Subject: Medication dispenser for the home: design request

Hello,

We supply a large home-appliance manufacturer, which will sell this under its own name. We need a voice-operated countertop robot that stores medicine and drops each dose into a cup when it is due. It is for older people living alone, whose carer calls about once a week. It should have a friendly face with a touch screen, and a camera for video calls. Plan for 20,000 a year.

It holds 28 doses of up to 5 g each, with round tablets up to 10 mm. A dose must be in the cup within 30 seconds of the request, and the robot must know that it fell. A shaky hand must be able to take the cup. The carer fills it dose by dose, guided by the screen, while the doses already inside stay locked away. The store comes out for washing and must not spill if it is lifted out full. Everything that pills touch must be food-contact grade.

It stands in a kitchen at 10 to 35 °C. Closed, it must fit within 250 mm wide, 175 mm deep and 350 mm high, and weigh under 4 kg. Our adapter gives 12 V and 36 W through a 5.5 x 2.1 mm plug, centre positive. Doses must continue through a two-hour power cut. If the robot is completely dead, the carer must still get the medicine out, but the patient must not.

Fingertips pulling at the locked store with 40 N must not open it, and a 20 N push on any lid left open must not break it. IEC 62368-1 applies.

Our customer reviews us every year on returns and repair time. Returned units must open with ordinary screwdrivers, and motors must be common types with several makers.

We are a plastics moulder with hand assembly. Our toolroom builds moulds with straight slides, but no collapsing or unscrewing cores.

Regards,
Product manager

## Design

**What the doses ask for**

Twenty-eight doses of 5 g make 140 g, so the drives stay small. The harder demands are that stored doses stay locked during filling, that the store comes out full without spilling, and that 10 mm tablets never wedge. The largest outside load is 40 N at the locked door.

**An upright wheel behind the face**

I put 28 pockets and one blank in a single ring, 29 sectors in all. The blank gives the outlet something closed to face when the store is taken out.

The wheel could lie flat. Its case is 159 mm across, and the face with its electronics is 24 mm deep. With a 3 mm wall that makes 186 mm, over the 175 mm allowed. Under the face, the 35 mm case and 8 mm gear would raise the 311 mm height to 354 mm, over 350. So the wheel stands upright behind the display, on an axis that falls 10 degrees to the rear because the face leans back. The cup stands in an arch below.

Tablet size sets the diameter. A tablet of 11 mm rests with its centre at radius 58.4 mm, where the clear width is 2 x (58.4 x sin 6.2° - 0.78) = 11.1 mm. A ring 10% smaller would leave about 9.8 mm and fail the 10 mm tablet. Each pocket holds about 8.8 cm³. At a packed density of 0.7 g/cm³, 5 g takes 7.1.

**Filling at the top, dropping at the bottom**

Filling through the rear door would be simpler, but it exposes every stored dose. Instead, pills enter through a chute under a lid in the crown, and a shutter opens one pocket at a time. Filled pockets then travel past the outlet at the bottom. An open outlet would drop them, so it needs a gate of its own.

The gate is an acetal flap on its motor's shaft. Pills arrive on it 0.4 mm below their track and leave with a step down, which is meant to keep half tablets from catching. A clear funnel, nowhere flatter than 60 degrees, leads to the cup. An infrared curtain across it reports the fall.

**A store that comes out closed**

Wheel, case, inlet slide and clear cover pull out as one cassette. The wheel first parks its blank over the case's outlet. The slide covers the inlet, and a sprung pin locks wheel, case and slide together as they leave the drive. Three unevenly spaced ribs let the cassette in one way only. The case runs 0.7 mm clear of the frame's drum, so shrinkage doesn't jam it. Wheel and case are food-grade PP, the cover copolyester.

**Torque at the three drives**

- **Wheel:** the worst imbalance is half the doses: 0.07 kg x 9.81 x 0.065 m x 2/π = 0.03 N m. Pills rubbing on the case add at most 0.14 x 9.81 x 0.3 x 0.078 = 0.03. A common 28 mm geared stepper gives 0.034 N m, and 20 teeth on 116 make 0.18 at the wheel after losses. The 116 teeth give four per sector. The gearbox holds the wheel at rest.
- **Gate:** a 30 rpm N20 gearmotor is rated at 0.06 N m here. A 5 g dose on a 20 mm lever asks 0.001, and the end switch 0.75 N x 0.016 m = 0.012.
- **Shutter:** a 60 rpm N20 drives a rack with 5.5 N. The end switch takes 0.75 N, and the rest covers friction.

The 8 mm stainless axle is headed and rolled. It runs in two flanged bushes. The loaded cassette, about 0.36 kg with gear and axle, hangs at most 27 mm behind the rear one, so its weight loads that bush with under 10 N.

**The locked rear door**

The door is hinged at its foot on two friction inserts of 0.06 N m each. Its weight asks an estimated 0.08 N m, so once ajar it stays where it is left. A 40 N pull at its top puts 40 x 174/162 = 43 N on the bolt near the finger notch. Across the nose, 7.7 x 3 mm, that is 1.9 MPa in shear.

A solenoid draws the bolt, and a sprung pin throws the door about 12 mm ajar, so a short pulse is enough. The pulse takes at most 12²/6 = 24 W for 0.1 s, on top of about 5 W for display and computer. A reed switch cuts the motors' supply when the door opens.

For a dead robot there is a groove under the lid, stopped by a pin-Torx screw. The carer has that key, removes the screw and pushes the bolt back with a wire.

**Face, shells and structure**

A 7 inch panel has an active area of 154 x 86 mm, whose half diagonal is 88.2 mm. That just fits a round glass of 89 mm radius. Display and glass are bought bonded. Behind them sit a flat stamped steel carrier, the main board and an aluminium heat spreader.

The outside is PC-ABS, mostly 3 mm thick: a front shell, two side shells, a base tray and the arch liner. A single rear shell would have to be sprung over the fill lid's stubs. Two halves simply close over them, and their moulds draw sideways. The bezel snaps on and hides the front screws.

The frame carries every drive, so it is glass-filled PBT, moulded with both bush seats reamed in one pass. Radial slots fit it to the front shell's bosses, because the two materials shrink differently. At 20,000 a year, moulds suit all these shapes. Every undercut is freed by a straight slide or by a mould half reaching through the part.

**Leads, assembly and repair**

No cable crosses a moving joint. Leads from the power socket, reset switch and cup sensor run under the arch floor and up one leg. The battery, two 18650 cells, is strapped to the frame's front.

Face parts go into the front shell, then the wired arch liner. The frame is built on the bench with its motors, controller board, battery and lock, and goes in from behind on four screws. Cassette, door, fill lid, side shells, bezel and tray follow. For repair, the bezel is prised off and the shells come away with a cross-head screwdriver. Only the release screw needs the special key. On a dead unit it has to come out first, as four of the shells' screws lie under the locked door.

**Check against the brief**

- **28 doses of 5 g:** met for pills that pack to 0.6 g/cm³ or more. Much lighter ones don't fit, so I ask the buyer whether such doses occur.
- **Tablets to 10 mm:** met; 11 mm is the limit for round ones, and larger ones can wedge crosswise.
- **Dose within 30 s:** met by calculation; a full turn at 15 degrees/s takes 24 s and the gate 0.7 s. Makers usually quote the stepper's torque at a slower step rate, so it has to be measured at 15 rpm.
- **Knowing that it fell:** missed for a dose that falls only in part, to be tested for a whole one. The curtain sees a dose fall but can't count single pills, so one that stays in its pocket goes unnoticed. Before release, a sensor must be added that checks the pocket while the gate is open; where it can see in has to be worked out.
- **Cup reach:** to be tested with users; there is about 40 mm beside the cup at mid-height.
- **Filling with the store locked:** met; the chute's throat is 14.8 mm wide and a pocket at least 15.1 at its rim, so only one lies open.
- **Washing without spilling:** met for the cassette once the wheel has parked. Chute, gate and funnel stay in the robot and can only be wiped.
- **Food contact:** grades are specified; certificates to be checked, the frame's included, as pills fall through its inlet.
- **Size:** met at 220 x about 155 x 311 mm; the nominal 216 x 157 x 318 also fits.
- **Under 4 kg:** met; the allowance is 3.6 kg and the parts add up to an estimated 2.3.
- **Adapter:** the socket fits; full load with both speakers is to be tested. The bolt's pulse then makes 24 + 5 + 6 = 35 W before lamps, charging and losses, so sound and charging must pause for it.
- **Two-hour power cut:** to be tested. 7.2 V x 2.6 Ah = 18.7 Wh, about three hours at 6 W.
- **Dead robot:** access is met by the keyed release. Keeping the patient out isn't shown: only gearboxes hold gate and shutter, so both must be tested against a prying finger. Spilling is missed if the wheel stopped unparked: the pocket over the outlet can then empty as the store is pulled out, and others if the wheel, which isn't latched there, turns. Before release, it must be made possible for the carer to park the wheel by its grip before pulling, with a bowl in the cup's place in case the gate stopped open; whether the stepper's gearbox lets a hand turn the wheel unharmed has to be tested. The model still lacks both this hand parking and the sensor that checks the pocket.
- **40 N on the door:** the bolt has margin in shear; tongue and seat are to be pull-tested.
- **20 N on the open lid:** to be tested. Its stop lies close to the pivot, so the stubs see several times the push. The open rear door yields about a degree, then its rim lies on the table; its hinge is to be tested too.
- **Voice, video calls, 10 to 35 °C and IEC 62368-1:** to be tested.
- **Screwdrivers and common motors:** motors met. Screwdrivers are met for a unit that still runs, and missed for a dead one, which also needs the release key. Ordinary screws there would let the patient in too, so I ask the buyer: may repairers hold that key?
- **Moulds:** met, straight slides only.

design.py (build123d, millimetres) builds the pieces and their assembly, and ends with product, the parts list, where each made piece names the folder of its shop programs. Its other words: bodies: what moves as one, the first standing still; joins: how the copies of a body hold; joints: a tree, each at 0 in the pose drawn; stops: copies that meet at the end of a range; loops: pins that close a linkage; couples: gears, screws, belts and cables; followers: pushed along until they touch; springs: their two ends; cables: drawn only; order: each copy with the way it comes from, and how far; show: about six seconds of the product at work; along: threaded on before the wire is fixed; yearly: how many are made in a year; spec: the ratings, loads, sizes and flows of such a product; aside: pushed off its place meanwhile; drives: what moves each axis; tools: tool points with their payload. Part 1 of 4:

FILE: design.py
"""Pria home medication robot: a round head with a 28-dose wheel, on an arch that holds the cup."""

import functools
import math

from build123d import *


# ---- Frames. In HEAD and AXLE, z is the depth behind the face and y points up along it.
TILT, FACE_Z = 10, 205  # the head leans back
DROP = 4  # the wheel's axis lies below the face's
SIN, COS = math.sin(math.radians(TILT)), math.cos(math.radians(TILT))
HEAD = Plane((0, 0, FACE_Z), x_dir=(-1, 0, 0), z_dir=(0, COS, -SIN)).location
AXLE = HEAD * Pos(0, -DROP)
DRAFT = 0.6
SLOPE = math.tan(math.radians(DRAFT))
PLAY, TIGHT = 0.3, 0.05  # between mouldings; interference of a press fit

# ---- Screws for plastics: diameter, pilot, clearance, boss
BIG, BIG_PILOT, BIG_CLEAR, BIG_BOSS = 2.9, 2.35, 3.2, 6
SMALL, SMALL_PILOT, SMALL_CLEAR, SMALL_BOSS = 2.2, 1.8, 2.4, 4.8
WELL = 6.2  # takes a screw's head

# ---- Skin
WALL = 3
FRONT, SEAM, BACK = 3, 12, 109  # depths of the front face, the front shell's seam and the rear face
BOTTOM, TRAY_TOP = 4, 20  # heights of the underside and the tray's seam
HEAD_R, BASE_HALF, BASE_TAPER = 110, 99, 0.065
LEG, WAIST_R = 21, 36  # slope of the legs, radius of the waist
NAPE, BASE_BACK = -88, 113  # where the rear face turns outward, and how far back it ends
CROWN, BACK_ROUND = 0.7, 2.5  # draft of the rear face, radius of its edge
SIDE_ROWS = [(2, 110, 0), (22, 109.8, 0.1), (42, 108.6, 0.6), (62, 106.2, 1.4), (82, 102.7, 2.5), (102, 97.4, 3.6), (122, 90.4, 4.7), (142, 82, 5.8), (162, 72, 6.9)]  # depth, radius, drop
FRONT_ROWS = [(FRONT, 6.3, 3.2), (3.7, 4.4, 2.1), (5, 2.7, 1.2), (7, 1.3, 0.55), (9.5, 0.4, 0.17), (SEAM, 0, 0)]  # depth, inset of head and of base
LIP, LIP_END, LIP_LOW = 1.3, 15, -116  # the front shell's lip under the side shells
LIP_IN, REBATE = 3.5, 5  # inset of that lip, depth of the liner's edge in the front shell
RIB_DEPTHS = (32, 62)
LAP, LAP_SKIN = 3, 1.6  # along their seam, each side shell has tongues that reach under the other's skin
LAPS = [(1, (100, 115), (15.5, 22.5)), (-1, (100, 115), (23, 32)), (1, (84, 100), (100, 112)), (-1, (-110, -93), (105, 120))]  # the tongue's side, its height and depth
SCOOP_Z, SCOOP_DEEP, SCOOP_R, SCOOP_LEAN = 43, 1.5, 150, 7  # the oval dish in the crown

# ---- Arch. Rows: y, lean, half width, height of the widest line, floor, hump, roof, slope of the sides, camber
CUP_Y = 52
THROAT = (CUP_Y, 0, 70.5, 26, 18, 18, 74, 11, 5)
ARCH_FRONT = [THROAT, (25, 3, 73, 25.5, 17.2, 17.2, 76.5, 12.5, 4.3), (-2, 6.5, 79.8, 24.5, 15.3, 15.3, 84, 16.3, 3.2), (-29, TILT, 91, 23, 11, 11, 97.5, LEG, 2), (-35, TILT, 94.2, 22.7, 9.7, 9.7, 101.3, 22, 1.8)]
ARCH_REAR = [THROAT, (72, -4.5, 72, 25.7, 17.4, 17.7, 75.6, 12.5, 4.6), (92, -9.5, 76, 24.7, 15.8, 17.4, 79.8, 15.8, 3.6), (113, -15, 83, 23, 11, 17.1, 87.5, 20.5, 2), (119, -15, 85.5, 22.5, 9.2, 17, 90.3, 21.5, 1.8)]
ARCH_CORNER, HUMP_FLAT, HUMP_FOOT = 24, 6, 26
MOUTH_ROUND = 1.5  # the blend round both mouths of the arch
LINER, SPRUE_STUB = 3, (11, -6, 6.5)
CUP_FOOT, CUP_RIM, CUP_H, CUP_WALL, CUP_SEAT = 42, 54, 45, 2, 16.8
SENSOR_AT, SENSOR, SENSOR_SEAT = (-10, CUP_Y + 8), (6, 2.4, 8, 4), 14  # it looks at the cup's foot from 0.4 under the seat: its nose and its body, across and high
SPEAKERS, SPEAKER_Z = [(-45, 10), (45, 10)], 97
SPEAKER_W, SPEAKER_PITCH, SPEAKER_CUT, SPEAKER_DEEP, SPEAKER_FLANGE, SPEAKER_CARD = 40, 33, 37, 18, 0.8, 2
SPEAKER_SCREWS = [(x + math.copysign(SPEAKER_PITCH / 2, x) * k, y - SPEAKER_PITCH / 2 * k) for x, y in SPEAKERS for k in (1, -1)]
GRILLE, GRILLE_PITCH = (5.5, 2.4), (8.5, 5.5)
LENS_R, LENS_HOLE, LENS_Z, LENS_WALL = 30.5, 20.5, 74.5, 1.5
RING_Z, RING_HOLE, RING_SIZE, LAMPS, LAMP_R = 83.3, 24.3, (84, 36), 16, 26.7
RING_SCREWS = [(-36, CUP_Y), (36, CUP_Y)]
FUNNEL_ROWS = [(71, 16, 36, 68, 15.5), (85, 19, 35.2, 74, 17), (97, 19.3, 34.8, 77.6, 10), (116, 19.6, 34.4, 79.6, 7)]  # z, half width, front, rear, corner
FUNNEL_WALL, FUNNEL_EAR = 1.7, 2

# ---- Base
TRAY_SCREWS = [(x, y) for x in (-81, 81) for y in (28, 74)]
LUG_TOP, EAR_TOP, EAR_BOSS_TOP = 23, 26.5, 32  # tray, side shell and liner share each screw
PLINTH, PLINTH_Y, PLINTH_Z, PLINTH_FLARE = (144, 112, 19), 45, 1.2, 7  # width, length and corner of its sole
FEET, FOOT, FOOT_H = [(x, y) for x in (-58, 58) for y in (2, 92)], 12, 2
TRAY_FLOOR, TRAY_FRONT, TRAY_SLOPE = 4, -23, math.tan(math.radians(1))  # the tray's gate is trimmed off a land at its front
TRAY_RIB, TRAY_RIB_PITCH = 1.5, 23
TRAY_RIB_TOP = [(-12, 7.5), (-4, 10.6), (80, 10.6), (91, 3)]  # y and height: the leads pass over it
JACK_X, JACK_Y, JACK_Z, JACK_WALL, BLISTER, BLISTER_Z = -2, 111.2, 7.5, 1, (19, 24), 0.8
JACK_W, JACK_H, JACK_LEN, JACK_AXIS, JACK_MOUTH = 9, 11, 14.5, 6.5, 6.4  # barrel socket 5.5 x 2.1
RESET_X, RESET_HOLE, RESET = 4.4, 2, (3.5, 6, 3.5, 4.3)  # the pin hole beside it; its switch's width, height, depth, and depth over the button
RESET_Y = 110.6  # the button stays 1 clear of the tray's wall
CRADLE_HALF, CRADLE_WALL, CRADLE_LOW = 8.2, 1.6, 6.5  # the liner holds both, so that they are wired before the shells close

# ---- Face
GLASS_R, GLASS_T, GLASS_ROOM, TAPE_T = 90, 3, 1, 1  # the black tape shows in the room round the glass
LAND, LAND_BACK, GROOVE, GROOVE_BACK = 4, 6.5, 5.2, 7.7  # the front shell's floor under glass and bezel
BEZEL_R = 102.5
HOOK_R, HOOK_T, HOOK_W, HOOK_CATCH, BARB = 98.6, 1.4, 16, 13.5, 0.7
DISPLAY, DISPLAY_ACTIVE = (165, 100, 5.5), (154, 86)  # 7 inch panel
CAMERA_Y, CAMERA_RING, CAMERA_SPIGOT, CAMERA_BORE, CAMERA_SEAT, CAMERA_PITCH = 66.5, 17, 14, 12, 12, 22
CAMERA_SCREWS = [(-CAMERA_PITCH / 2, CAMERA_Y), (CAMERA_PITCH / 2, CAMERA_Y)]
MIC_Y, MIC_X, MIC_SEAT, MIC_BOARD = -60, (-50, -17, 17, 50), 11.7, (112, 13)
MICS, MIC_SCREWS = [(x, MIC_Y) for x in MIC_X], [(-33.5, MIC_Y), (33.5, MIC_Y)]
CARRIER, CARRIER_SEAT, CARRIER_T = (176, 104), 12, 1
CARRIER_SCREWS = [(x, y) for x in (-66, 66) for y in (-57, 57)]
FLEX_SLOT, FLEX_Y = (30, 6), -43
PAD, PAD_X = (10, 40, 3.5), 72  # foam behind the display, squeezed by 29%
BOARD_T = 1.6
MAIN, MAIN_SEAT, MAIN_SCREWS = (120, 76), 15, [(x, y) for x in (-54, 54) for y in (-32, 32)]
MODULE, SPACER, SPREADER, SPREADER_NOTCH = (40.5, 40.5, 2.8), 5, (118, 74, 2), (23, 53)
GAP_PAD = (20, 20, 3)  # squeezed by 27% between module and spreader
ANTENNA, ANTENNA_AT, ANTENNA_PLUG = (36, 10, 0.3), (-34, 62), (-14, 25)
SHELL_SCREW_R, SHELL_SCREW_ANGLES, SHELL_LUG = 97.5, (65, 12), 23  # under the bezel
SHELL_SCREWS = [(s * SHELL_SCREW_R * math.cos(math.radians(a)), SHELL_SCREW_R * math.sin(math.radians(a))) for s in (1, -1) for a in SHELL_SCREW_ANGLES]
FRAME_SCREWS, FRAME_SEAT = [(56, 75), (-56, 75), (64, -73), (-64, -73)], 15
FRAME_SOCKET, FRAME_SLOT = 1.5, 0.5  # the frame's sockets on these bosses: their depth, and their extra length toward the face's centre

# ---- Frame, in AXLE
FLOOR, FLOOR_BACK, FLOOR_R, FLOOR_LOW = 46, 48.5, 93, -89.3
DRUM_R, DRUM_OUT, RIM = 79.85, 82.6, 103  # the wheel's case stays 0.7 clear of it all round
SEAT_BACK, SEAT_IN, SEAT_R, SEAT_BOSS, SEAT_RIB, SEAT_RIB_TIP = 105.5, 80.3, 88.8, 96, (87.9, 90.1), 97.6
SEAT_SCREWS = [(85.5 * math.cos(math.radians(a)), 85.5 * math.sin(math.radians(a))) for a in (52, 152, 240, 300)]
BEARING, BUSH_OD, BUSH_L, BUSH_FLANGE = (31, 53.5), 10, 7.5, 15
CONTROL, CONTROL_X, CONTROL_SEAT = (67, 88), 44.5, 43.5
CONTROL_SCREWS = [(x, y) for x in (15.5, 64) for y in (-39.5, 39.5)]
BATTERY, BATTERY_AT, BATTERY_SUNK = (68, 37, 19), (-42, -42), 0.7  # lifted out of its pocket, it slides out to the right
STRAP, STRAP_PITCH, STRAP_PAD, STRAP_GAP = (16, 56, 1), 47, (16, 18, 4), 2.7  # the foam is squeezed by 33%
STRAP_SEAT = FLOOR + BATTERY_SUNK - BATTERY[2] - STRAP_GAP
STRAP_SCREWS = [(BATTERY_AT[0], BATTERY_AT[1] + k * STRAP_PITCH / 2) for k in (-1, 1)]
GUIDES, GUIDE_GAP, GUIDE_TIP = [(-17, 0, 0), (-25, 57, 90), (-40, 25, 90)], 7, 30  # pairs of posts that keep leads off axle and shutter

# ---- Dose wheel, in a case that comes out with it
SECTORS = 29  # 28 pockets and a blank
PITCH = 360 / SECTORS
PARK = 180  # the wheel is turned so far before the door unlocks: its blank then shuts the case's outlet
WHEEL_R, POCKET_R, WHEEL_WALL = 77.2, 51.3, 1.6
POCKET_RISE = 1.6  # the pockets' floor rises toward the front, so that a tablet of 11 lands on it before it meets both dividers
WHEEL_FRONT, POCKET_FRONT, POCKET_BACK, COVER_BACK = 62.3, 63.9, 90.5, 92.5
CASE_R, CASE_WALL, CASE_FRONT, CASE_FLOOR, CASE_BACK, CASE_HOLE = 77.8, 1.5, 59.9, 61.5, 95, 40.3
CASE_RESTS = [(68 * math.cos(math.radians(a)), 68 * math.sin(math.radians(a))) for a in (30, 150, 240)]
KEYS, KEY_R, KEY_W, KEY_PLAY = (60, 190, 350), 81.8, 1.8, 0.15  # ribs of the case in radial keyways: they centre it however it has shrunk, and let it in one way only
CLAWS, CLAW_R, CLAW_ARC, CLAW_TURN = (30, 150, 255), 36.5, 10, -20  # they hold slide and case on the wheel, and pass the slide's notches at that turn only
COVER_R = 77.6
BAYONETS, BAYONET_R, BAYONET_ARC, BAYONET_TURN, BAYONET_TOP = (90, 200, 320), (13.3, 14.9, 17.3), 30, 35, 94.4  # under the grip, they hold the cover on the wheel: radii of leg and toe
GRIP_R, GRIP_TOP, GRIP_DOME = 22.5, 105, 1.5
NUMBER_RING, NUMBER_GAP, STUD_R, STUD = (35.5, 43.5), 15, 32, (4.4, 2.2)
TAB = [(34.8, 8.6), (52, 8.6), (74.8, 12)]  # radius and width
TAB_SEAT, TAB_T, TAB_ROOT, TAB_WINDOW = 87.6, 1.6, 44.5, 54  # it rises from its root into a window of the cover
LATCH, LATCH_D, LATCH_FLANGE, LATCH_STROKE = (0, 39.3), 5.6, 6.6, 4.1  # a sprung pin that locks wheel, case and slide together once they leave the drive
LATCH_TIP, LATCH_TOP, LIFTER, LIFTER_D = WHEEL_FRONT + 0.8, 75, (0, 36.6), 2.6  # a post of the drive gear lifts it
LATCH_SPRING = {"wire": 0.4, "outer": 6, "active_coils": 6, "free_length": 18, "fitted_length": 11}  # 1.5 N, and 0.6 N when it locks
DRIVE_PINS = [(28 * math.cos(math.radians(a)), 28 * math.sin(math.radians(a))) for a in (90, 200, 320)]

# ---- Gearing
GEAR_MODULE, BACKLASH, SHROUD_R = 0.8, 0.22, 57
GEAR_TEETH, WHEEL_PINION_TEETH, PINION_TEETH = 116, 20, 18
TEETH_FRONT, PINION_BACK, WEB, WEB_BACK, HUB_D, HUB_BACK = 50.2, 55.2, 56, 58, 13, 70
STEPPER_X = -GEAR_MODULE * (GEAR_TEETH + WHEEL_PINION_TEETH) / 2
STEPPER_CAN, STEPPER_H, STEPPER_OFFSET, STEPPER_PITCH = 28, 19, 8, 35
STEPPER_SCREWS = [(STEPPER_X - STEPPER_OFFSET, k * STEPPER_PITCH / 2) for k in (-1, 1)]
N20_PITCH = 9
FORKS, FORK = [(35, 25), (20, -15)], (13.5, 6, 10.5)  # radius and angle of the counting fork and the home fork
CLIP_GROOVE = (6, 0.8)  # DIN 6799, size 6
AXLE_D, AXLE_FRONT, AXLE_GROOVE, AXLE_COLLAR, AXLE_END = 8, 26, 27.5, 54.6, 95
SNAP_GROOVE, SNAP_BARB = (6.8, 75.5, 78), 0.5  # diameter and ends of the groove that the cover's fingers catch in

# ---- Outlet gate
INLET, OUTLET = 7.6, 8.5  # half the widths of the openings over and under a pocket
STEP_ON, STEP_OFF, RUN_OUT, BEVEL = 0.4, 0.75, 20, 1.2  # pills step down onto the flap, and down again off it; the bevels let the wheel back off
GATE_PIVOT, GATE_SWING, GATE_HUB, GATE_STUB, GATE_BEARING = Vector(13.5, -81.8), 80, 6.6, 3, (95.5, 100)
GATE_NOTCH, HOOD = (-9.5, 19.5), (23, 24.6)
FINGER_ANGLE, FINGER_R, FINGER_D, FINGER_TIP = 60, 16, 3.5, 41.5
SWITCH, SWITCH_PITCH, SWITCH_OFF = (12.8, 6.5, 5.8), 6.5, -1.5
SWITCH_FREE, SWITCH_PRESS, SWITCH_TRAVEL = 7.2, 1.7, 2.1  # it trips 0.6 to 1 in, and the moulded stop comes before its own

# ---- Fill shutter, chute and lid
LAND_FRONT = 61.5
STROKE, SHUTTER_LEFT, SHUTTER_BACK, SHUTTER_TOP, RACK_Y, LAND_Y = 25, -36, 95, 84.9, 81.4, 82.8
SHUTTER_MOTOR = Vector(0, RACK_Y - GEAR_MODULE * PINION_TEETH / 2)
CHUTE_Y, CHUTE_WALL, THROAT_Z, CHUTE_SCREWS = 85.1, 1.8, (65, 90), [(-37, 92.5), (37, 92.5)]
SLIDE_FRONT, SLIDE_BORE, SLIDE_T, SLIDE_SUNK, SLIDE_FROM, SLIDE_ARC = 58.6, 38.6, 1.1, 0.4, 83, 17.5  # the case's own shutter turns in its centre hole
DOG_R, DOG_D, DOG_Z = 83.2, 3.2, (91.6, 94.4)  # the fill shutter takes the slide along by this dog
DOG, SLIDE_SWING = Vector(-STROKE / 2, math.sqrt(DOG_R**2 - (STROKE / 2) ** 2)), 2 * math.degrees(math.asin(STROKE / 2 / DOG_R))
HOPPER, HOPPER_SIDE = [(25, 109.5, 48.2), (18, 101, 97.5)], 8.3  # its mouth's reach, height and depth, front and rear; the other side is upright, so that pills queue
TROUGH_R, TROUGH_HALF = 13.4, 10.6  # under the lid's nose
RELEASE, RELEASE_SLOPE, RELEASE_W = Vector(-28.8, 92.6), 35, 1.6  # if all power fails, a wire follows this groove to push the door's bolt back
PLUG_X, PLUG_SEAT = -26.2, 92.8  # a security screw stops that groove, and only the carer has its key
APRON, APRON_HALF, APRON_BACK, LID_RESTS = 3.5, 29.8, 104, [(-25, 84), (25, 84)]  # it lies this far under the skin
LID_HALF, LID_NOSE, LID_FRONT, LID_BACK, LID_TONGUE, LID_WALL = 28.5, 32, 51, 102.4, 10, 2.5  # a press on its nose, in the dish, tips it up
LID_NIB, LID_DIMPLE = (13, 2.2, 1), (17, 11, 0.4)  # the nail catch at its rear edge, the oval on its nose
LID_PIVOT, LID_KNUCKLE, LID_STUB, LID_SWING = (102.3, SCOOP_Z), 5.5, 4, 124

# ---- Rear door and its lock, in AXLE
WINDOW_SPRUE = (0, -79.2)
DOOR_R, WINDOW_R, DOOR_FLAT, DOOR_FACE, DOOR_WALL, DOME = 89, 80.5, -82.7, 111, 2.5, 3
HINGE, HINGE_R, HINGE_LOW, KNUCKLE, HINGE_HALF, DOOR_SWING = (-86.5, 109.2), 3.5, -90.4, 9.5, 16.5, 112
INSERT, INSERT_SHAFT = (4, 6.4), (2.5, 8)  # a friction insert in each lug: its body and its shaft
TIE_SCREWS = [(s * 85.3 * math.cos(math.radians(a)), 85.3 * math.sin(math.radians(a))) for s in (1, -1) for a in (15, -38)]  # under the door, they tie both side shells to its seat
TIE_FRONT, TIE_BACK, TIE_HEAD, TIE_W = 97.2, 101.7, 103.7, 4.4
LOCK, TONGUE = Rot(0, 0, 45), Rot(0, 0, 25)  # as near the finger notch as the chute allows
TONGUE_IN, TONGUE_OUT, TONGUE_RAMP, TONGUE_TIP = 83, 86, 88, 82.2
SOLENOID_Y, SOLENOID_SEAT, SOLENOID_AXIS, SOLENOID_PITCH, BOLT_STROKE, BOLT_T = 88.8, 85, 6.3, 10, 4, 3
BOLT_Z = SOLENOID_SEAT + SOLENOID_AXIS
BOLT_HEEL, BOLT_RELIEF = 24.5, 8  # from here the bolt's catching face slopes: that takes a quarter off its drag, and still locks itself
KICKER_R, KICKER_ANGLE, KICK, KICK_SEAT = 84.2, 41.5, 11, 62  # a sprung pin throws the door 12 ajar at its tongue whenever the bolt doesn't hold it
KICKER_D, KICKER_COLLAR, KICKER_STEM = 3, (4.5, 1.5), 22
KICKER_SPRING = {"wire": 0.3, "outer": 4.2, "active_coils": 32, "free_length": 68, "fitted_length": RIM - KICK - KICKER_COLLAR[1] - KICK_SEAT}  # 1.7 N shut, 1.2 N out; the hinges ask 0.75
PLUNGER_END, CROSS_HOLE, CROSS_PIN = 21.8, 19.6, (1.5, 6)  # the plunger's own cross hole
LEAD_NOTCHES, LEAD_R = (23, 163), 88  # where the leads of reed switch and solenoid pass the frame's floor
REED_ANGLE, MAGNET_ANGLE, REED_R, REED = 32, 35.5, 84.4, (2.6, 14, 2.6)  # the magnet faces one end of the reed
MAGNET = (4, 2)  # so small that the reed lets go before the kicker is out

# ---- Where the leads plug in, in each board's own x and y
MAIN_PLUGS = {"link": (59, 8), "left speaker": (59, -14), "right speaker": (-59, -14), "microphones": (-42, -37), "display": (0, -36), "camera": (0, 36)}
CONTROL_PLUGS = {"stepper": (28, 39.5), "gate motor": (41, 39.5), "gate switches": (51, 39.5), "battery": (25, -39.5), "shutter motor": (34, -39.5), "shutter switches": (44, -39.5), "solenoid": (54, -39.5)}
CONTROL_EDGE, EDGE_PLUGS = 77, {"ring": 10, "link": -12, "reed": -27}  # these face the open side, and are plugged before the left shell goes on
SUPPLY_PLUG, SUPPLY_PITCH, SUPPLY_TAILS = (81, 28), 2.5, 9.2  # beside them, a JST XH for 3 A: its mouth, and its tails behind that
PLUG_H, TAIL_ROW = 6, 6.25  # the solder tails of side sockets lie this far behind their mouths
RING_PLUG, MIC_PLUG = (-41, 11.5), (-42, 5.5)

LOW = (Align.CENTER, Align.CENTER, Align.MIN)
CUT = Mode.SUBTRACT
ORIGIN = [(0, 0)]


# ---- Features that many pieces share


def polar(r, angle):
    return Vector(r * math.cos(math.radians(angle)), r * math.sin(math.radians(angle)))


def flip(p):
    return Vector(-p.X, p.Y)


def at(places, z):
    return Locations(*[(*tuple(p)[:2], z) for p in places])


def post(places, d, root, tip, mode=Mode.ADD, slope=SLOPE):
    """Drafted round posts, d across at the tip; as a cut, wells that are d across at the bottom."""
    wide, long = d / 2 + abs(tip - root) * slope + 0.04, abs(tip - root)
    with at(places, min(root, tip)):
        Cone(*((wide, d / 2) if tip > root else (d / 2, wide)), long, align=LOW, mode=mode)


def rod(places, d, z0, z1, mode=Mode.ADD):
    with at(places, min(z0, z1)):
        Cylinder(d / 2, abs(z1 - z0), align=LOW, mode=mode)


def hole(places, d, z0, z1):
    rod(places, d, z0, z1, CUT)


def lead_in(places, d, z, way, size=0.4):
    """A chamfer at the mouth of holes that open toward way * z."""
    with at(places, z - size * (way > 0)):
        Cone(*(d / 2, d / 2 + size)[::way], size, align=LOW, mode=CUT)


def boss(places, root, tip, floor, d=BIG_BOSS, pilot=BIG_PILOT):
    """Screw bosses, their pilot holes cored down to floor."""
    post(places, d, root, tip)
    post(places, pilot, tip, floor, CUT)
    lead_in(places, pilot, tip, 1 if tip > root else -1, 0.4)


def slab(x, y, z, mode=Mode.ADD):
    with Locations((sum(x) / 2, sum(y) / 2, sum(z) / 2)):
        Box(*(abs(b - a) for a, b in (x, y, z)), mode=mode)


def cross_rod(y, z, d, x0, x1, mode=Mode.ADD):
    with Locations(Location(((x0 + x1) / 2, y, z), (0, 90, 0))):
        Cylinder(d / 2, abs(x1 - x0), mode=mode)


def flat(points):
    return [Vector(*tuple(p)[:2]) for p in points]


def patch(points, plane=Plane.XY):
    return plane * Face(Wire.make_polygon(flat(points)))


def oblong(x, y):
    return [(x[0], y[0]), (x[1], y[0]), (x[1], y[1]), (x[0], y[1])]


def grown(points, by):
    """A polygon with each side moved outward."""
    p = flat(points)
    turn = math.copysign(1, sum(a.cross(b).Z for a, b in zip(p, p[1:] + p[:1])))
    out = [(b - a).normalized().cross(Vector(0, 0, turn)) for a, b in zip(p, p[1:] + p[:1])]
    return [q + (m + n) * (by / (1 + m.dot(n))) for q, m, n in zip(p, out[-1:] + out, out)]


def wall(points, root, tip, mode=Mode.ADD, plane=Plane.XY, slope=SLOPE):
    """A drafted prism on a polygon, which is its size at the tip."""
    loft([patch(grown(points, abs(tip - root) * slope), plane.offset(root)), patch(points, plane.offset(tip))], ruled=True, mode=mode)


def turned(points, mode=Mode.ADD, rounds=(), place=Location(), arc=360):
    """A polygon of (r, z) revolved about z; rounds: (r, z, radius) of the corners that are rounded."""
    with BuildSketch() as profile:
        add(patch(points))
        for r, z, radius in rounds:
            fillet(profile.vertices().sort_by_distance((r, z, 0))[0], radius)
    revolve((place * Plane.XZ.location * profile.sketch).faces(), Axis(Plane(place).origin, Plane(place).z_dir), arc, mode=mode)


def collar(r0, r1, root, tip, place=Location(), arc=360):
    """A drafted ring wall."""
    more = abs(tip - root) * SLOPE
    turned([(r0 - more, root), (r1 + more, root), (r1, tip), (r0, tip)], place=place, arc=arc)


def sector(points, middle, arc, mode=Mode.ADD):
    """A polygon of (r, z) revolved through an arc that has its middle at that angle."""
    turned(points, mode, place=Rot(0, 0, middle - arc / 2), arc=arc)


def swung(points, angle):
    return [p.rotate(Axis.Z, angle) for p in flat(points)]


def tooth_edges(count):
    """Involute teeth of 20 degrees, tooth 0 on +x, each from the root before it to the root after it."""
    pitch_r, press = GEAR_MODULE * count / 2, math.radians(20)
    base, root, tip = pitch_r * math.cos(press), pitch_r - 1.25 * GEAR_MODULE, pitch_r + GEAR_MODULE
    involute = lambda r: math.tan(a := math.acos(min(base / r, 1))) - a
    half = lambda r: math.degrees((math.pi * GEAR_MODULE - BACKLASH) / (4 * pitch_r) + involute(pitch_r) - involute(r))
    radii, edges, last = (max(base, root), pitch_r, tip), [], None
    for k in range(count):
        up, down = ([polar(r, 360 * k / count + side * half(r)) for r in radii] for side in (-1, 1))
        feet = [p.normalized() * root for p in (up[0], down[0])]
        edges += [Edge.make_line(last, feet[0])] if last else []
        edges += [Edge.make_line(feet[0], up[0])] if base > root else []
        edges += [Edge.make_three_point_arc(*up), Edge.make_line(up[2], down[2]), Edge.make_three_point_arc(*down[::-1])]
        edges += [Edge.make_line(down[0], feet[1])] if base > root else []
        last = feet[1]
    return edges


def gear_face(count):
    edges = tooth_edges(count)
    return Face(Wire([*edges, Edge.make_line(edges[-1] @ 1, edges[0] @ 0)]))


def world(frame, *point):
    return (frame * Pos(*point)).position


def toward(frame, *way):
    return world(frame, *way) - frame.position


# ---- The skin


def keyhole(depth, r, drop=0.0, inset=0.0, level=None):
    """The outline of head, waist and base at one depth; the base is the one at level, if that is given."""
    level, corner_r = level or depth, (TRAY_TOP - BOTTOM) / COS
    corner = Vector(BASE_HALF - BASE_TAPER * (level - SEAM) - corner_r, (TRAY_TOP - FACE_Z + level * SIN) / COS + drop)
    out, along = polar(1, LEG), polar(1, LEG + 90)
    reach = corner.dot(out) + corner_r + WAIST_R
    waist = out * reach - along * math.sqrt((r + WAIST_R) ** 2 - reach**2)
    neck, hip = waist.normalized() * (r - inset), waist - out * (WAIST_R + inset)
    pinch = waist + ((neck + hip) / 2 - waist).normalized() * (WAIST_R + inset)
    knee, heel, sole = (corner + polar(corner_r - inset, a) for a in (LEG, (LEG - 90) / 2, -90))
    arc, line = Edge.make_three_point_arc, Edge.make_line
    return Pos(0, -drop, depth) * Wire([arc(flip(neck), (0, r - inset), neck), arc(neck, pinch, hip), line(hip, knee), arc(knee, heel, sole), line(sole, flip(sole)),
                                        arc(flip(sole), flip(heel), flip(knee)), line(flip(knee), flip(hip)), arc(flip(hip), flip(pinch), flip(neck))])


def arch(y, lean, half, widest, floor, hump, roof, side, camber, grow):
    """One section of the arch: a cambered roof, sloping sides, and a floor with a hump in its middle."""
    stretch = 1 / math.cos(math.radians(lean))
    floor, hump, roof = ((z - widest) * stretch for z in (floor, hump, roof))
    low, out, along, roof_r = Vector(half + floor, 0), polar(1, side), polar(1, side + 90), 1000 / camber
    hub = Vector(0, roof - roof_r)
    start = low + out * (-floor - ARCH_CORNER) - hub
    high = hub + start + along * (math.sqrt(start.dot(along) ** 2 - start.length**2 + (roof_r - ARCH_CORNER) ** 2) - start.dot(along))
    up = (high - hub).normalized()
    a, ab, b = (high + way.normalized() * (ARCH_CORNER + grow) for way in (up, up + out, out))
    c, cd, d = (low + polar(grow - floor, angle) for angle in (side, (side - 90) / 2, -90))
    middle = (HUMP_FLAT + HUMP_FOOT) / 2
    ramp = [Vector(x, z - grow) for x, z in ((HUMP_FOOT, floor), (middle, floor), (middle, hump), (HUMP_FLAT, hump))]
    arc, line = Edge.make_three_point_arc, Edge.make_line
    edges = [arc(flip(a), (0, roof + grow), a), arc(a, ab, b), line(b, c), arc(c, cd, d), line(d, ramp[0]), Edge.make_bezier(*ramp), line(ramp[-1], flip(ramp[-1])),
             Edge.make_bezier(*map(flip, ramp[::-1])), line(flip(ramp[0]), flip(d)), arc(flip(d), flip(cd), flip(c)), line(flip(c), flip(b)), arc(flip(b), flip(ab), flip(a))]
    return Location((0, y, widest), (90 - lean, 0, 0)) * Wire(edges)


@functools.cache
def tunnel(rear, grow=0.0):
    """The room in the arch, from its throat to the front or to the rear."""
    return Solid.make_loft([arch(*row, grow) for row in (ARCH_REAR if rear else ARCH_FRONT)])


@functools.cache
def behind(inset=0.0):
    """All that lies behind the rear face, in HEAD."""
    foot = [world(HEAD.inverse(), 0, y, z) for y, z in ((BASE_BACK + 0.3, TRAY_TOP + 5), (BASE_BACK - 0.7, -12))]
    line = [(130, BACK), (NAPE, BACK), *[(p.Y, p.Z) for p in foot], (foot[1].Y, 200), (130, 200)]
    with BuildPart() as rear:
        for x in (-130, 0, 130):
            shift = inset + abs(x) * math.tan(math.radians(CROWN))
            with BuildSketch(Plane.YZ.offset(x)) as side:
                add(patch([(y, z - shift) for y, z in line]))
                fillet(side.vertices().sort_by(Axis.X)[2:4], 24)
        loft(ruled=True)
    return rear.part


def scoop(inset):
    """What the dish takes from the crown, in HEAD; its floor falls to both sides by the draft."""
    radius, drop = outer_radius(SCOOP_Z)
    centre = Vector(radius - drop, SCOOP_Z) + polar(SCOOP_R - SCOOP_DEEP, SCOOP_LEAN)
    return Solid.make_loft([Plane.YZ.offset(x) * Pos(centre) * Wire.make_circle(SCOOP_R + inset + abs(x) * SLOPE) for x in (-30, 0, 30)], True)


def crown(inset):
    """The head's round body without its rear face, that far inside the skin, in AXLE."""
    body = Solid.make_loft([Location((0, -drop, depth), (0, 0, -90)) * Wire.make_circle(r - inset) for depth, r, drop in SIDE_ROWS])
    return Pos(0, DROP) * body.cut(scoop(inset))


@functools.cache
def skin(inset=0.0):
    """Head and base as one solid, in HEAD; with inset, the room that far inside."""
    with BuildPart() as body:
        add(Solid.make_loft([keyhole(*row, inset) for row in SIDE_ROWS]))
        add(behind(inset), mode=CUT)
        if not inset:
            flanks = body.faces().filter_by(lambda f: f.bounding_box().size.Z > BACK / 2)
            rims = [e for f in flanks for e in f.edges()]
            fillet([e for e in rims if e.bounding_box().min.Z > BACK - 5], BACK_ROUND)
        add(scoop(inset), mode=CUT)
    return body.part


@functools.cache
def arched():
    """Head and base with the arch's rear half cut through them, in HEAD."""
    with BuildPart() as body:
        add(skin())
        add(HEAD.inverse() * tunnel(True), mode=CUT)
        fillet(body.edges(Select.NEW).filter_by(lambda e: e.bounding_box().min.Z > BACK - 5), MOUTH_ROUND)
    return body.part


def outer_radius(depth):
    """The head's radius and drop at a depth."""
    a, b = next((a, b) for a, b in zip(SIDE_ROWS, SIDE_ROWS[1:]) if depth <= b[0])
    return [u + (v - u) * (depth - a[0]) / (b[0] - a[0]) for u, v in zip(a[1:], b[1:])]


@functools.cache
def door_opening():
    with BuildPart() as opening:
        rod([(0, -DROP)], 2 * (DOOR_R + PLAY), RIM - 1, BACK + 12)
        slab((-99, 99), (-120, DOOR_FLAT - PLAY - DROP), (0, 150), CUT)
        slab((-HINGE_HALF - PLAY, HINGE_HALF + PLAY), (HINGE_LOW - PLAY - DROP, -DOOR_R / 2), (RIM - 1, BACK + 12))
    return opening.part


@functools.cache
def lid_outline(side=0.0, ahead=0.0, after=0.0):
    """The lid seen from above; grown by the gaps that its swing needs, its opening, whose edges have draft."""
    lean = 0.012 * bool(side)
    tongue, half, nose, front = LID_TONGUE + side, LID_HALF + side, LID_NOSE - ahead, LID_FRONT - ahead
    points = [(tongue, nose + lean * tongue), (tongue, front), (half, front + lean * (half - tongue)), (half, LID_BACK + after)]
    with BuildPart() as outline:
        with BuildSketch(Plane.XZ.offset(-84)) as plan:
            add(patch([(0, nose), *points, (0, LID_BACK + after + lean * half), *[(-x, z) for x, z in points[::-1]]]))
            fillet([v for v in plan.vertices() if abs(v.X) > 1 and v.Y < SCOOP_Z], 5)
        extrude(amount=40, dir=(0, 1, 0))
    return outline.part


def lid_opening():
    return lid_outline(PLAY, 1.5, 0.9)


# ---- Shells


def make_front_shell():
    inside = lambda z0, z1, inset: Solid.make_loft([keyhole(z, HEAD_R, 0, inset + (z1 - z) * SLOPE, SEAM) for z in (z0, z1)])
    back = FRONT + WALL
    liner_edge = section(HEAD.inverse() * tunnel(False, LINER + 0.15), Plane.XY.offset(REBATE))
    with BuildPart() as lip:
        add(Solid.make_loft([keyhole(z, HEAD_R, 0, LIP_IN, SEAM) for z in (SEAM - 1, LIP_END)]))
        slab((-HEAD_R, HEAD_R), (-220, LIP_LOW), (0, 30), CUT)
    with BuildPart() as sole:
        add(inside(back, SEAM + 1, WALL))
        slab((-HEAD_R, HEAD_R), (LIP_LOW - 0.5, 120), (0, 30), CUT)
    with BuildPart() as shell:
        add(Solid.make_loft([keyhole(z, HEAD_R - head + base, 0, base, SEAM) for z, head, base in FRONT_ROWS]))
        add(lip.part)
        add([inside(back, LIP_END + 1, LIP_IN + LIP), sole.part], mode=CUT)
        add(HEAD.inverse() * tunnel(False), mode=CUT)
        fillet(shell.faces().sort_by(Axis.Z)[0].inner_wires().edges(), MOUTH_ROUND)
        extrude(liner_edge, 3, dir=(0, 0, 1), mode=CUT)
        # floor under glass and bezel
        turned([(0, back - 1), (HEAD_R - 4, back - 1), (HEAD_R - 4, GROOVE_BACK), (GLASS_R - 1, GROOVE_BACK), (GLASS_R - 3, LAND_BACK), (0, LAND_BACK)])
        post(SHELL_SCREWS, WELL + 3.4, back, LIP_END + 0.2)
        for side in (0, 90, 180, 270):  # catches for the bezel's hooks
            wall([Vector(*p).rotate(Axis.Z, side) for p in oblong((HOOK_R + 0.1, HOOK_R + 1.9), (-HOOK_W / 2, HOOK_W / 2))], back, HOOK_CATCH)
        turned([(0, 0), (BEZEL_R + 0.2, 0), (BEZEL_R + 0.2, GROOVE), (GLASS_R + 0.3, GROOVE), (GLASS_R - 0.9, LAND), (0, LAND)], CUT)
        with PolarLocations(HOOK_R - 1.25, 4):
            with Locations((0, 0, GROOVE - 1)):
                Box(2.5, HOOK_W + 1, GROOVE_BACK - GROOVE + 1, align=LOW, mode=CUT)
        post(SHELL_SCREWS, WELL, LAND, LIP_END - 2.3, CUT)
        hole(SHELL_SCREWS, BIG_CLEAR, LAND, SHELL_LUG)
        with Locations((0, 0, FRONT)):
            Box(DISPLAY[0] + 2 * PLAY, DISPLAY[1] + 2 * PLAY, SEAM, align=LOW, mode=CUT)
        boss(CARRIER_SCREWS, back, CARRIER_SEAT, LAND)
        boss(FRAME_SCREWS, back, FRAME_SEAT, GROOVE + 1.5)
        boss(CAMERA_SCREWS, back, CAMERA_SEAT, LAND + 1.4, SMALL_BOSS, SMALL_PILOT)
        boss(MIC_SCREWS, back, MIC_SEAT, LAND + 1.4, SMALL_BOSS, SMALL_PILOT)
        post(MICS, 6, back, MIC_SEAT - 0.7)  # sound tubes
        hole(MICS, 2, 0, MIC_SEAT)
        hole([(0, MIC_Y)], 3.1, 0, MIC_SEAT)  # status lamp
        hole([(0, CAMERA_Y)], CAMERA_SPIGOT + 0.1, 0, SEAM)
    return shell.part


@functools.cache
def side_shell():
    """The left shell, before its seam is lapped."""
    front_screws = [p for p in SHELL_SCREWS if p[0] > 0]
    tray_screws = [p for p in TRAY_SCREWS if p[0] < 0]
    with BuildPart() as lugs:  # for the screws under the bezel
        for x, y in front_screws:
            wall(oblong((y - 4, y + 4), (SHELL_LUG - 1.2, SHELL_LUG + 1.2)), x + 30, x - 4, plane=Plane.YZ)
        rod(ORIGIN, 2 * HEAD_R - WALL, 0, BACK, Mode.INTERSECT)
    with BuildPart() as socket:  # for the lid's stub
        with Locations(Location((LID_TONGUE + PLAY + 0.1, *LID_PIVOT), (0, 90, 0))):
            Cone(3.6, 3.9, 30, align=LOW)
        add(skin(WALL / 2), mode=Mode.INTERSECT)
    with BuildPart() as feet:  # for the tray's screws
        for x, y in tray_screws:
            wall(oblong((y - 4.5, y + 4.5), (TRAY_TOP - 1, LUG_TOP - 0.05)), -BASE_HALF, x + 4, plane=Plane.YZ)
            with Locations(Location((x, y, (TRAY_TOP + LUG_TOP) / 2), (-TILT, 0, 0))):  # the hole lies along its slide
                Cylinder(1.85, 8, mode=CUT)
        split(bisect_by=Plane.XY.offset(TRAY_TOP))
        add(HEAD * skin(WALL / 2), mode=Mode.INTERSECT)
    ties = [(x, y - DROP) for x, y in TIE_SCREWS if x > 0]
    with BuildPart() as arms:  # for the screws under the door
        for x, y in ties:
            wall(oblong((y - TIE_W / 2, y + TIE_W / 2), (TIE_FRONT, TIE_BACK)), x + 25, x, plane=Plane.YZ)
        rod(ties, TIE_W, TIE_FRONT, TIE_BACK)
        split(bisect_by=Plane.XY.offset(TIE_BACK), keep=Keep.BOTTOM)
        hole(ties, SMALL_PILOT, TIE_FRONT - 1, TIE_BACK)
        lead_in(ties, SMALL_PILOT, TIE_BACK, 1, 0.3)
        add(skin(WALL / 2), mode=Mode.INTERSECT)
    with BuildPart() as shell:
        add(arched())
        add(skin(WALL), mode=CUT)
        split(bisect_by=Plane.YZ)
        split(bisect_by=Plane.XY.offset(SEAM))
        split(bisect_by=Plane(HEAD.inverse() * Pos(0, 0, TRAY_TOP)))
        add([door_opening(), lid_opening()], mode=CUT)
        add([lugs.part, arms.part, socket.part, HEAD.inverse() * feet.part])
        cross_rod(*LID_PIVOT, LID_STUB + PLAY, 0, LID_TONGUE + 5, CUT)
        add(Solid.make_loft([Plane.YZ.offset(x) * Pos(LID_PIVOT[0] - low, LID_PIVOT[1]) * Wire.make_circle(r) for x, low, r in ((LID_TONGUE + 4.5, 0, 2.1), (31, 1, 0.9))]), mode=CUT)  # cores the socket
        boss(front_screws, SHELL_LUG, LIP_END + 0.2, SHELL_LUG + 2)
        for depth in RIB_DEPTHS:
            radius, drop = outer_radius(depth)
            turned([(radius - 1.5, depth - 1), (radius - 1.5, depth + 1), (radius - 7, depth + 0.7), (radius - 7, depth - 0.7)], place=Location((0, -drop), (0, 0, -35)), arc=80)
    return shell.part


def lapped(side):
    """A side shell as on the left, with the tongues of this side, and rebates for those of the other."""
    with BuildPart() as tongues:
        for own, y, z in LAPS:
            if own == side:
                slab((-LAP, 1), y, z)
        add(skin(LAP_SKIN + 0.1), mode=Mode.INTERSECT)
        add([skin(WALL), HEAD.inverse() * tunnel(True, LAP_SKIN + 0.1), door_opening(), lid_opening()], mode=CUT)
    with BuildPart() as rebates:
        for own, y, z in LAPS:
            if own != side:
                slab((-1, LAP + PLAY), y, (z[0] - 0.15, z[1] + 0.15))
        add(skin(LAP_SKIN), mode=Mode.INTERSECT)
        add(HEAD.inverse() * tunnel(True, LAP_SKIN), mode=CUT)
    with BuildPart() as shell:
        add([side_shell(), tongues.part])
        add(rebates.part, mode=CUT)
    return shell.part


def make_left_shell():
    return lapped(1)


def make_right_shell():
    with BuildPart() as shell:
        add(mirror(lapped(-1), Plane.YZ, mode=Mode.PRIVATE))
    return shell.part


def jack_pocket():
    """Room in the tray for the liner's cradle; the wall ahead of the socket is thin, so that the plug goes home."""
    front = JACK_Y - JACK_LEN
    with BuildPart() as pocket:
        wall(oblong((-CRADLE_HALF - 0.1, CRADLE_HALF + 0.1), (front - 4, BASE_BACK + 2)), TRAY_TOP, CRADLE_LOW - PLAY, slope=TRAY_SLOPE)
        wall(oblong((JACK_X - JACK_W / 2 - PLAY, RESET_X + RESET[0] / 2 + PLAY), (front - PLAY, BASE_BACK + 2)), CRADLE_LOW, JACK_Z + JACK_AXIS - JACK_H - 0.1, slope=TRAY_SLOPE)
        add(HEAD * behind(JACK_WALL), mode=CUT)
    return pocket.part


def plinth(rise=0.0):
    """The shallow belly under the base; raised, the dish inside it."""
    width, length, corner = PLINTH
    with BuildPart() as belly:
        for z, flare in ((PLINTH_Z, 0), (BOTTOM + 0.2, PLINTH_FLARE), (BOTTOM + 2.5, PLINTH_FLARE + 0.2)):
            with BuildSketch(Plane.XY.offset(z + rise)):
                with Locations((0, PLINTH_Y)):
                    RectangleRounded(width + 2 * flare, length + 2 * flare, corner + flare)
        loft(ruled=True)
    return belly.part


def make_base_tray():
    """The robot's foot: a ribbed moulding that carries both legs on four posts."""
    floor, (first, _), (last, _) = BOTTOM + WALL, TRAY_RIB_TOP[0], TRAY_RIB_TOP[-1]
    with BuildPart() as blister:
        with BuildSketch(Plane.XY.offset(floor - 1)):
            with Locations((0, BASE_BACK + 4 - BLISTER[1] / 2)):
                RectangleRounded(*BLISTER, 3)
        extrude(amount=BLISTER_Z - floor + 1, taper=3)
        fillet(blister.edges().group_by(Axis.Z)[0], 2)
        add(HEAD * behind(), mode=CUT)
    with BuildPart() as ribs:
        along = [oblong((x - TRAY_RIB / 2, x + TRAY_RIB / 2), (first, last)) for x in [k * TRAY_RIB_PITCH for k in range(-3, 4)]]
        across = [oblong((-BASE_HALF, BASE_HALF), (y - TRAY_RIB / 2, y + TRAY_RIB / 2)) for y in [TRAY_SCREWS[0][1] + k * TRAY_RIB_PITCH for k in range(-1, 3)]]
        for rib in along + across:
            wall(rib, TRAY_FLOOR - 0.5, 11, slope=TRAY_SLOPE)
        extrude(patch([*TRAY_RIB_TOP, (last + 1, 3), (last + 1, TRAY_TOP), (first - 1, TRAY_TOP), (first - 1, floor)], Plane.YZ), BASE_HALF + 1, both=True, mode=CUT)
        post(TRAY_SCREWS, WELL + 4, BOTTOM + 1, TRAY_TOP, slope=TRAY_SLOPE)
    with BuildPart() as room:
        add([HEAD * skin(1), plinth(1)])
    with BuildPart() as inside:
        add(ribs.part)
        add(room.part, mode=Mode.INTERSECT)
    with BuildPart() as tray:
        add(HEAD * arched())
        add(HEAD * skin(WALL), mode=CUT)
        split(bisect_by=Plane(HEAD * Pos(0, 0, SEAM)))
        split(bisect_by=Plane.XY.offset(TRAY_TOP), keep=Keep.BOTTOM)
        split(bisect_by=Plane.ZX.offset(TRAY_FRONT))
        add(plinth())
        add(plinth(TRAY_FLOOR - PLINTH_Z), mode=CUT)
        add([blister.part, inside.part])
        add(jack_pocket(), mode=CUT)
        for x, d in ((JACK_X, JACK_MOUTH), (RESET_X, RESET_HOLE)):
            with Locations(Location((x, JACK_Y, JACK_Z), (90, 0, 0))):
                Cylinder(d / 2, 4, mode=CUT)
        post(TRAY_SCREWS, WELL, 0, TRAY_TOP - 2.5, CUT, TRAY_SLOPE)
        post(TRAY_SCREWS, BIG_CLEAR, TRAY_TOP - 2.5, TRAY_TOP, CUT, TRAY_SLOPE)
        post(FEET, FOOT + 0.4, 0, FOOT_H, CUT, TRAY_SLOPE)
    return tray.part


def grille():
    """The slots under one speaker: three columns."""
    return [(i * GRILLE_PITCH[0], (j - 2 + abs(i) / 2) * GRILLE_PITCH[1] - 2) for i in (-1, 0, 1) for j in range(5 - abs(i))]


def cradle():
    """Walls under the arch's hump: they grip the power socket, back it against the plug, and back the reset switch."""
    left, right, front, back = JACK_X - JACK_W / 2 + TIGHT / 2, JACK_X + JACK_W / 2 - TIGHT / 2, JACK_Y - JACK_LEN, RESET_Y - RESET[3]
    with BuildPart() as walls:
        wall(oblong((left - CRADLE_WALL, right + CRADLE_WALL), (front - CRADLE_WALL, back - 0.1)), TRAY_TOP, CRADLE_LOW)
        slab((right, RESET_X + RESET[0] / 2), (back - CRADLE_WALL, back), (CRADLE_LOW, TRAY_TOP))
        slab((left, right), (front, JACK_Y), (0, JACK_Z + JACK_AXIS), CUT)
        slab((left + 1, right - 1), (front - 3, back - CRADLE_WALL), (0, TRAY_TOP), CUT)  # for its tags
    return walls.part


@functools.cache
def liner_end(stock=0.0):
    """All that lies behind the liner; a tongue of it covers the tray's pocket."""
    with BuildPart() as tongue:
        slab((-CRADLE_HALF, CRADLE_HALF), (JACK_Y - 10, BASE_BACK), (-100, TRAY_TOP))
        add(HEAD * behind(JACK_WALL + 0.1 - stock), mode=CUT)
    with BuildPart() as end:
        add(HEAD * behind(WALL + 0.1 - stock))
        add(tongue.part, mode=CUT)
    return end.part


@functools.cache
def liner_body():
    """The liner with all that stands on its outside, before the arch is cut through it and its ends are trimmed."""
    inside, duct_top = 50, SPEAKER_Z - SPEAKER_CARD
    with BuildPart() as towers:
        post(SPEAKERS, SPEAKER_W + 0.4, inside, duct_top)
        with at(SPEAKERS, inside):
            Cone(SPEAKER_CUT / 2 - 1, SPEAKER_CUT / 2 - 0.4, duct_top - inside, align=LOW, mode=CUT)
        post(SPEAKER_SCREWS, BIG_BOSS, inside, SPEAKER_Z - SPEAKER_FLANGE)
        post(RING_SCREWS, BIG_BOSS, inside, RING_Z - LENS_WALL)
        for (x, y), screw in zip([s for s in SPEAKERS for _ in range(2)], flat(SPEAKER_SCREWS)):  # webs to the ducts
            out = (screw - Vector(x, y)).normalized()
            wall([screw + out * u + Vector(-out.Y, out.X) * v for u, v in oblong((-4, -0.5), (-2.6, 2.6))], inside, duct_top)
        post([SPRUE_STUB[:2]], 4.4, TRAY_TOP, SPRUE_STUB[2])
        post([SENSOR_AT], SENSOR[2] + 1, CUP_SEAT, SENSOR_SEAT)
        add(cradle())
    with BuildPart() as liner:
        add([tunnel(False, LINER), tunnel(True, LINER)])
        add(towers.part)
        for x, y in TRAY_SCREWS:
            wall(oblong((x + math.copysign(3.5, x), x - math.copysign(14, x)), (y - 4, y + 4)), LUG_TOP, EAR_TOP)
        boss(TRAY_SCREWS, LUG_TOP + 1, EAR_BOSS_TOP, LUG_TOP)
        post(SPEAKER_SCREWS, BIG_PILOT, SPEAKER_Z, SPEAKER_Z - 11, CUT)
        post(RING_SCREWS, BIG_PILOT, RING_Z, RING_Z - 10, CUT)
    return liner.part


def liner_holes():
    with BuildPart() as holes:
        post([(0, CUP_Y)], 2 * LENS_R + 0.2, 100, 60)
        with BuildSketch(Plane.XY.offset(60)):
            with Locations(*SPEAKERS), Locations(*grille()):
                SlotOverall(*GRILLE)
        extrude(amount=40)
        post([(0, CUP_Y)], CUP_FOOT + 0.6, 61, CUP_SEAT)
        rod([SENSOR_AT], SENSOR[0] + 0.1, SENSOR_SEAT, CUP_SEAT)
    return holes.part

def make_arch_liner():
    with BuildPart() as liner:
        add(liner_body())
        split(bisect_by=Plane(HEAD * Pos(0, 0, REBATE)))
        add(liner_end(), mode=CUT)
        add([tunnel(False), tunnel(True)], mode=CUT)
        add(liner_holes(), mode=CUT)
    return liner.part


def make_bezel():
    """Its barbs have a ramp both ways: it is prised off to reach the side shells' screws."""
    r0, root, tip = GLASS_R + 0.2, FRONT, HOOK_R + 0.1 + BARB
    with BuildPart() as bezel:
        turned([(r0, 0), (r0 + 1, 0), (BEZEL_R, FRONT), (BEZEL_R, GROOVE), (BEZEL_R - 2, GROOVE), (BEZEL_R - 2.1, FRONT + 1.9), (r0 + 1.6, 2.6), (r0 + 1.5, GLASS_T), (r0, GLASS_T)])
        for side in (0, 90, 180, 270):
            hook = [(HOOK_R - HOOK_T - 0.2, root), (BEZEL_R - 1.5, root + 1), (BEZEL_R - 1.5, GROOVE), (HOOK_R, GROOVE), (HOOK_R, HOOK_CATCH - 0.1),
                    (tip, HOOK_CATCH + BARB), (tip, HOOK_CATCH + BARB + 0.5), (HOOK_R - 0.5, HOOK_CATCH + 3), (HOOK_R - HOOK_T, HOOK_CATCH + 3)]
            extrude(Rot(0, 0, side) * patch(hook, Plane.XZ), HOOK_W / 2, both=True)
    return bezel.part


def make_fill_lid():
    y, z = LID_PIVOT
    with BuildPart() as comb:
        for k in range(-2, 3):
            x = k * (LID_TONGUE - 1) / 2
            wall(oblong((x - 0.85, x + 0.85), (LID_NOSE, LID_BACK)), -y - LID_KNUCKLE, LID_KNUCKLE - y + 0.1, plane=Plane.XZ)
    with BuildPart() as knuckle:  # five ribs that run out under the lid
        with BuildSketch(Plane.YZ):
            with Locations(LID_PIVOT):
                Circle(LID_KNUCKLE)
            add(patch([Vector(y, z) + polar(LID_KNUCKLE, 163), (y + 0.8, z + 20), (y + LID_KNUCKLE, z - LID_KNUCKLE - 0.1), (y, z - LID_KNUCKLE)]))
        extrude(amount=LID_TONGUE, both=True)
        add(comb.part, mode=Mode.INTERSECT)
        add(skin(WALL / 2), mode=Mode.INTERSECT)
    with BuildPart() as nib:
        with BuildSketch(Plane.XZ.offset(-84)):
            with Locations((0, LID_BACK - LID_NIB[1])):
                SlotOverall(*LID_NIB[:2])
        extrude(amount=40, dir=(0, 1, 0))
        add(Pos(0, LID_NIB[2]) * skin(), mode=Mode.INTERSECT)
        add(skin(1), mode=CUT)
    with BuildPart() as dimple:
        with BuildSketch(Plane.XZ.offset(-84)):
            with Locations((0, SCOOP_Z - 2)):
                Ellipse(LID_DIMPLE[0] / 2, LID_DIMPLE[1] / 2)
        extrude(amount=40, dir=(0, 1, 0))
        add(scoop(LID_DIMPLE[2]), mode=Mode.INTERSECT)
    with BuildPart() as lid:
        add(lid_outline())
        add(skin(), mode=Mode.INTERSECT)
        add(skin(LID_WALL), mode=CUT)
        add([knuckle.part, nib.part])
        add(dimple.part, mode=CUT)
        for side in (1, -1):
            cross_rod(y, z, LID_STUB, side * (LID_TONGUE - 1), side * (LID_TONGUE + 4.4))
    return lid.part


# ---- Rear door

KICKER = polar(KICKER_R, KICKER_ANGLE)


def catch_slope(drop):
    """What lies ahead of the bolt's sloping face, or of a face that far ahead of it, in LOCK."""
    front, run = BOLT_Z - BOLT_T / 2 - drop, 6
    wedge = [(BOLT_HEEL, front), (BOLT_HEEL + run, front), (BOLT_HEEL + run, front + run * math.tan(math.radians(BOLT_RELIEF)))]
    return Solid.extrude(patch(wedge, Plane.XZ.offset(-70)), Vector(0, 30, 0))


def make_door_seat():
    y, z = HINGE
    with BuildPart() as lugs:
        for side in (1, -1):
            wall(oblong((side * (KNUCKLE + PLAY + 0.04), side * (HINGE_HALF - 0.1)), (y - 5, y + 5)), SEAT_BACK, z + HINGE_R, slope=1.3 * SLOPE)
        with BuildSketch(Plane.YZ) as profile:
            add(patch([(HINGE_LOW, SEAT_BACK), (y + HINGE_R + 0.1, SEAT_BACK), (y + HINGE_R, z + HINGE_R), (HINGE_LOW + 0.1, z + HINGE_R)]))
            fillet(profile.vertices().group_by(Axis.Y)[-1], HINGE_R)
        extrude(amount=HINGE_HALF, both=True, mode=Mode.INTERSECT)
    with BuildPart() as seat:
        turned(oblong((SEAT_IN, SEAT_R), (RIM, SEAT_BACK)))
        slab((-HINGE_HALF, HINGE_HALF), (HINGE_LOW, -DRUM_OUT), (RIM, SEAT_BACK))
        add(lugs.part)
        cross_rod(y, z, INSERT[0] - TIGHT, -HINGE_HALF, HINGE_HALF, CUT)
        collar(DRUM_OUT + 0.4, DRUM_OUT + 2.2, RIM, RIM - 4.5, Rot(0, 0, 241), 58)  # carries the hinge's pull to the lower screws
        boss(SEAT_SCREWS, RIM, SEAT_BOSS, RIM + 1)
        for r, angle, arc, tip in ((SEAT_IN + 1, 78.6, 17, SHUTTER_BACK + 2.6), (SEAT_IN + 0.2, 263.2, 20.5, GATE_BEARING[0])):  # tongues that close the drum's notches and clock the seat
            collar(r, r + 1.6, RIM, tip, Rot(0, 0, angle), arc)
        post([GATE_PIVOT], GATE_STUB + 3, RIM, GATE_BEARING[0])  # the gate's rear bearing
        post([GATE_PIVOT], GATE_STUB + 0.2, GATE_BEARING[0], RIM, CUT)
        lead_in([GATE_PIVOT], GATE_STUB + 0.35, GATE_BEARING[0], -1)
        post(TIE_SCREWS, 6, RIM, TIE_BACK)
        hole(TIE_SCREWS, SMALL_CLEAR, TIE_BACK, SEAT_BACK)
        hole(TIE_SCREWS, 4.5, TIE_HEAD, SEAT_BACK)
        # the wheel's case passes here: its keys find their way 15 before it reaches the gate
        post(ORIGIN, 2 * SEAT_IN, GATE_BEARING[0], RIM, CUT)
        lead_in(ORIGIN, 2 * SEAT_IN, SEAT_BACK, 1, 0.6)
        for angle in KEYS:
            keyway = swung(oblong((SEAT_IN - 2, KEY_R + 1), (-KEY_W / 2 - 0.6, KEY_W / 2 + 0.6)), angle)
            wall(keyway, SEAT_BACK, RIM, CUT)
            wall(keyway, SEAT_BACK, RIM + 0.6, CUT, slope=1)
        turned(oblong((SEAT_IN - 1, SEAT_IN + 0.9), (RIM, SEAT_BACK)), CUT, place=Rot(0, 0, SLIDE_FROM - 1.5), arc=SLIDE_ARC + 3)  # for the inlet slide and its dog
        hole([DOG, DOG.normalized() * (SEAT_IN + 1)], DOG_D + 2.2, RIM, SEAT_BACK)
        hole([KICKER], KICKER_D + 0.25, RIM, SEAT_BACK)
        lead_in([KICKER], KICKER_D + 0.25, RIM, -1, 0.2)
        wall([world(TONGUE, *p) for p in oblong((-10, -5.2), (84.2, 87.2))], RIM, BOLT_Z + BOLT_T / 2 + 0.2)  # backs the bolt
        wall([world(TONGUE, *p) for p in oblong((-10, -5.2), (86, SEAT_R))], RIM, SEAT_RIB_TIP + 0.5)
        collar(*SEAT_RIB, RIM, SEAT_RIB_TIP, Rot(0, 0, 46), 112)  # carries the bolt's pull to the upper screws
        turned(oblong((SEAT_R - 1, SEAT_RIB[1] + 0.1), (RIM, RIM + 1.5)), place=Rot(0, 0, 46), arc=112)
        with Locations(TONGUE):
            slab((-4.6, 7.2), (TONGUE_IN - 0.4, TONGUE_OUT + 1.6), (RIM, SEAT_BACK), CUT)
    return seat.part
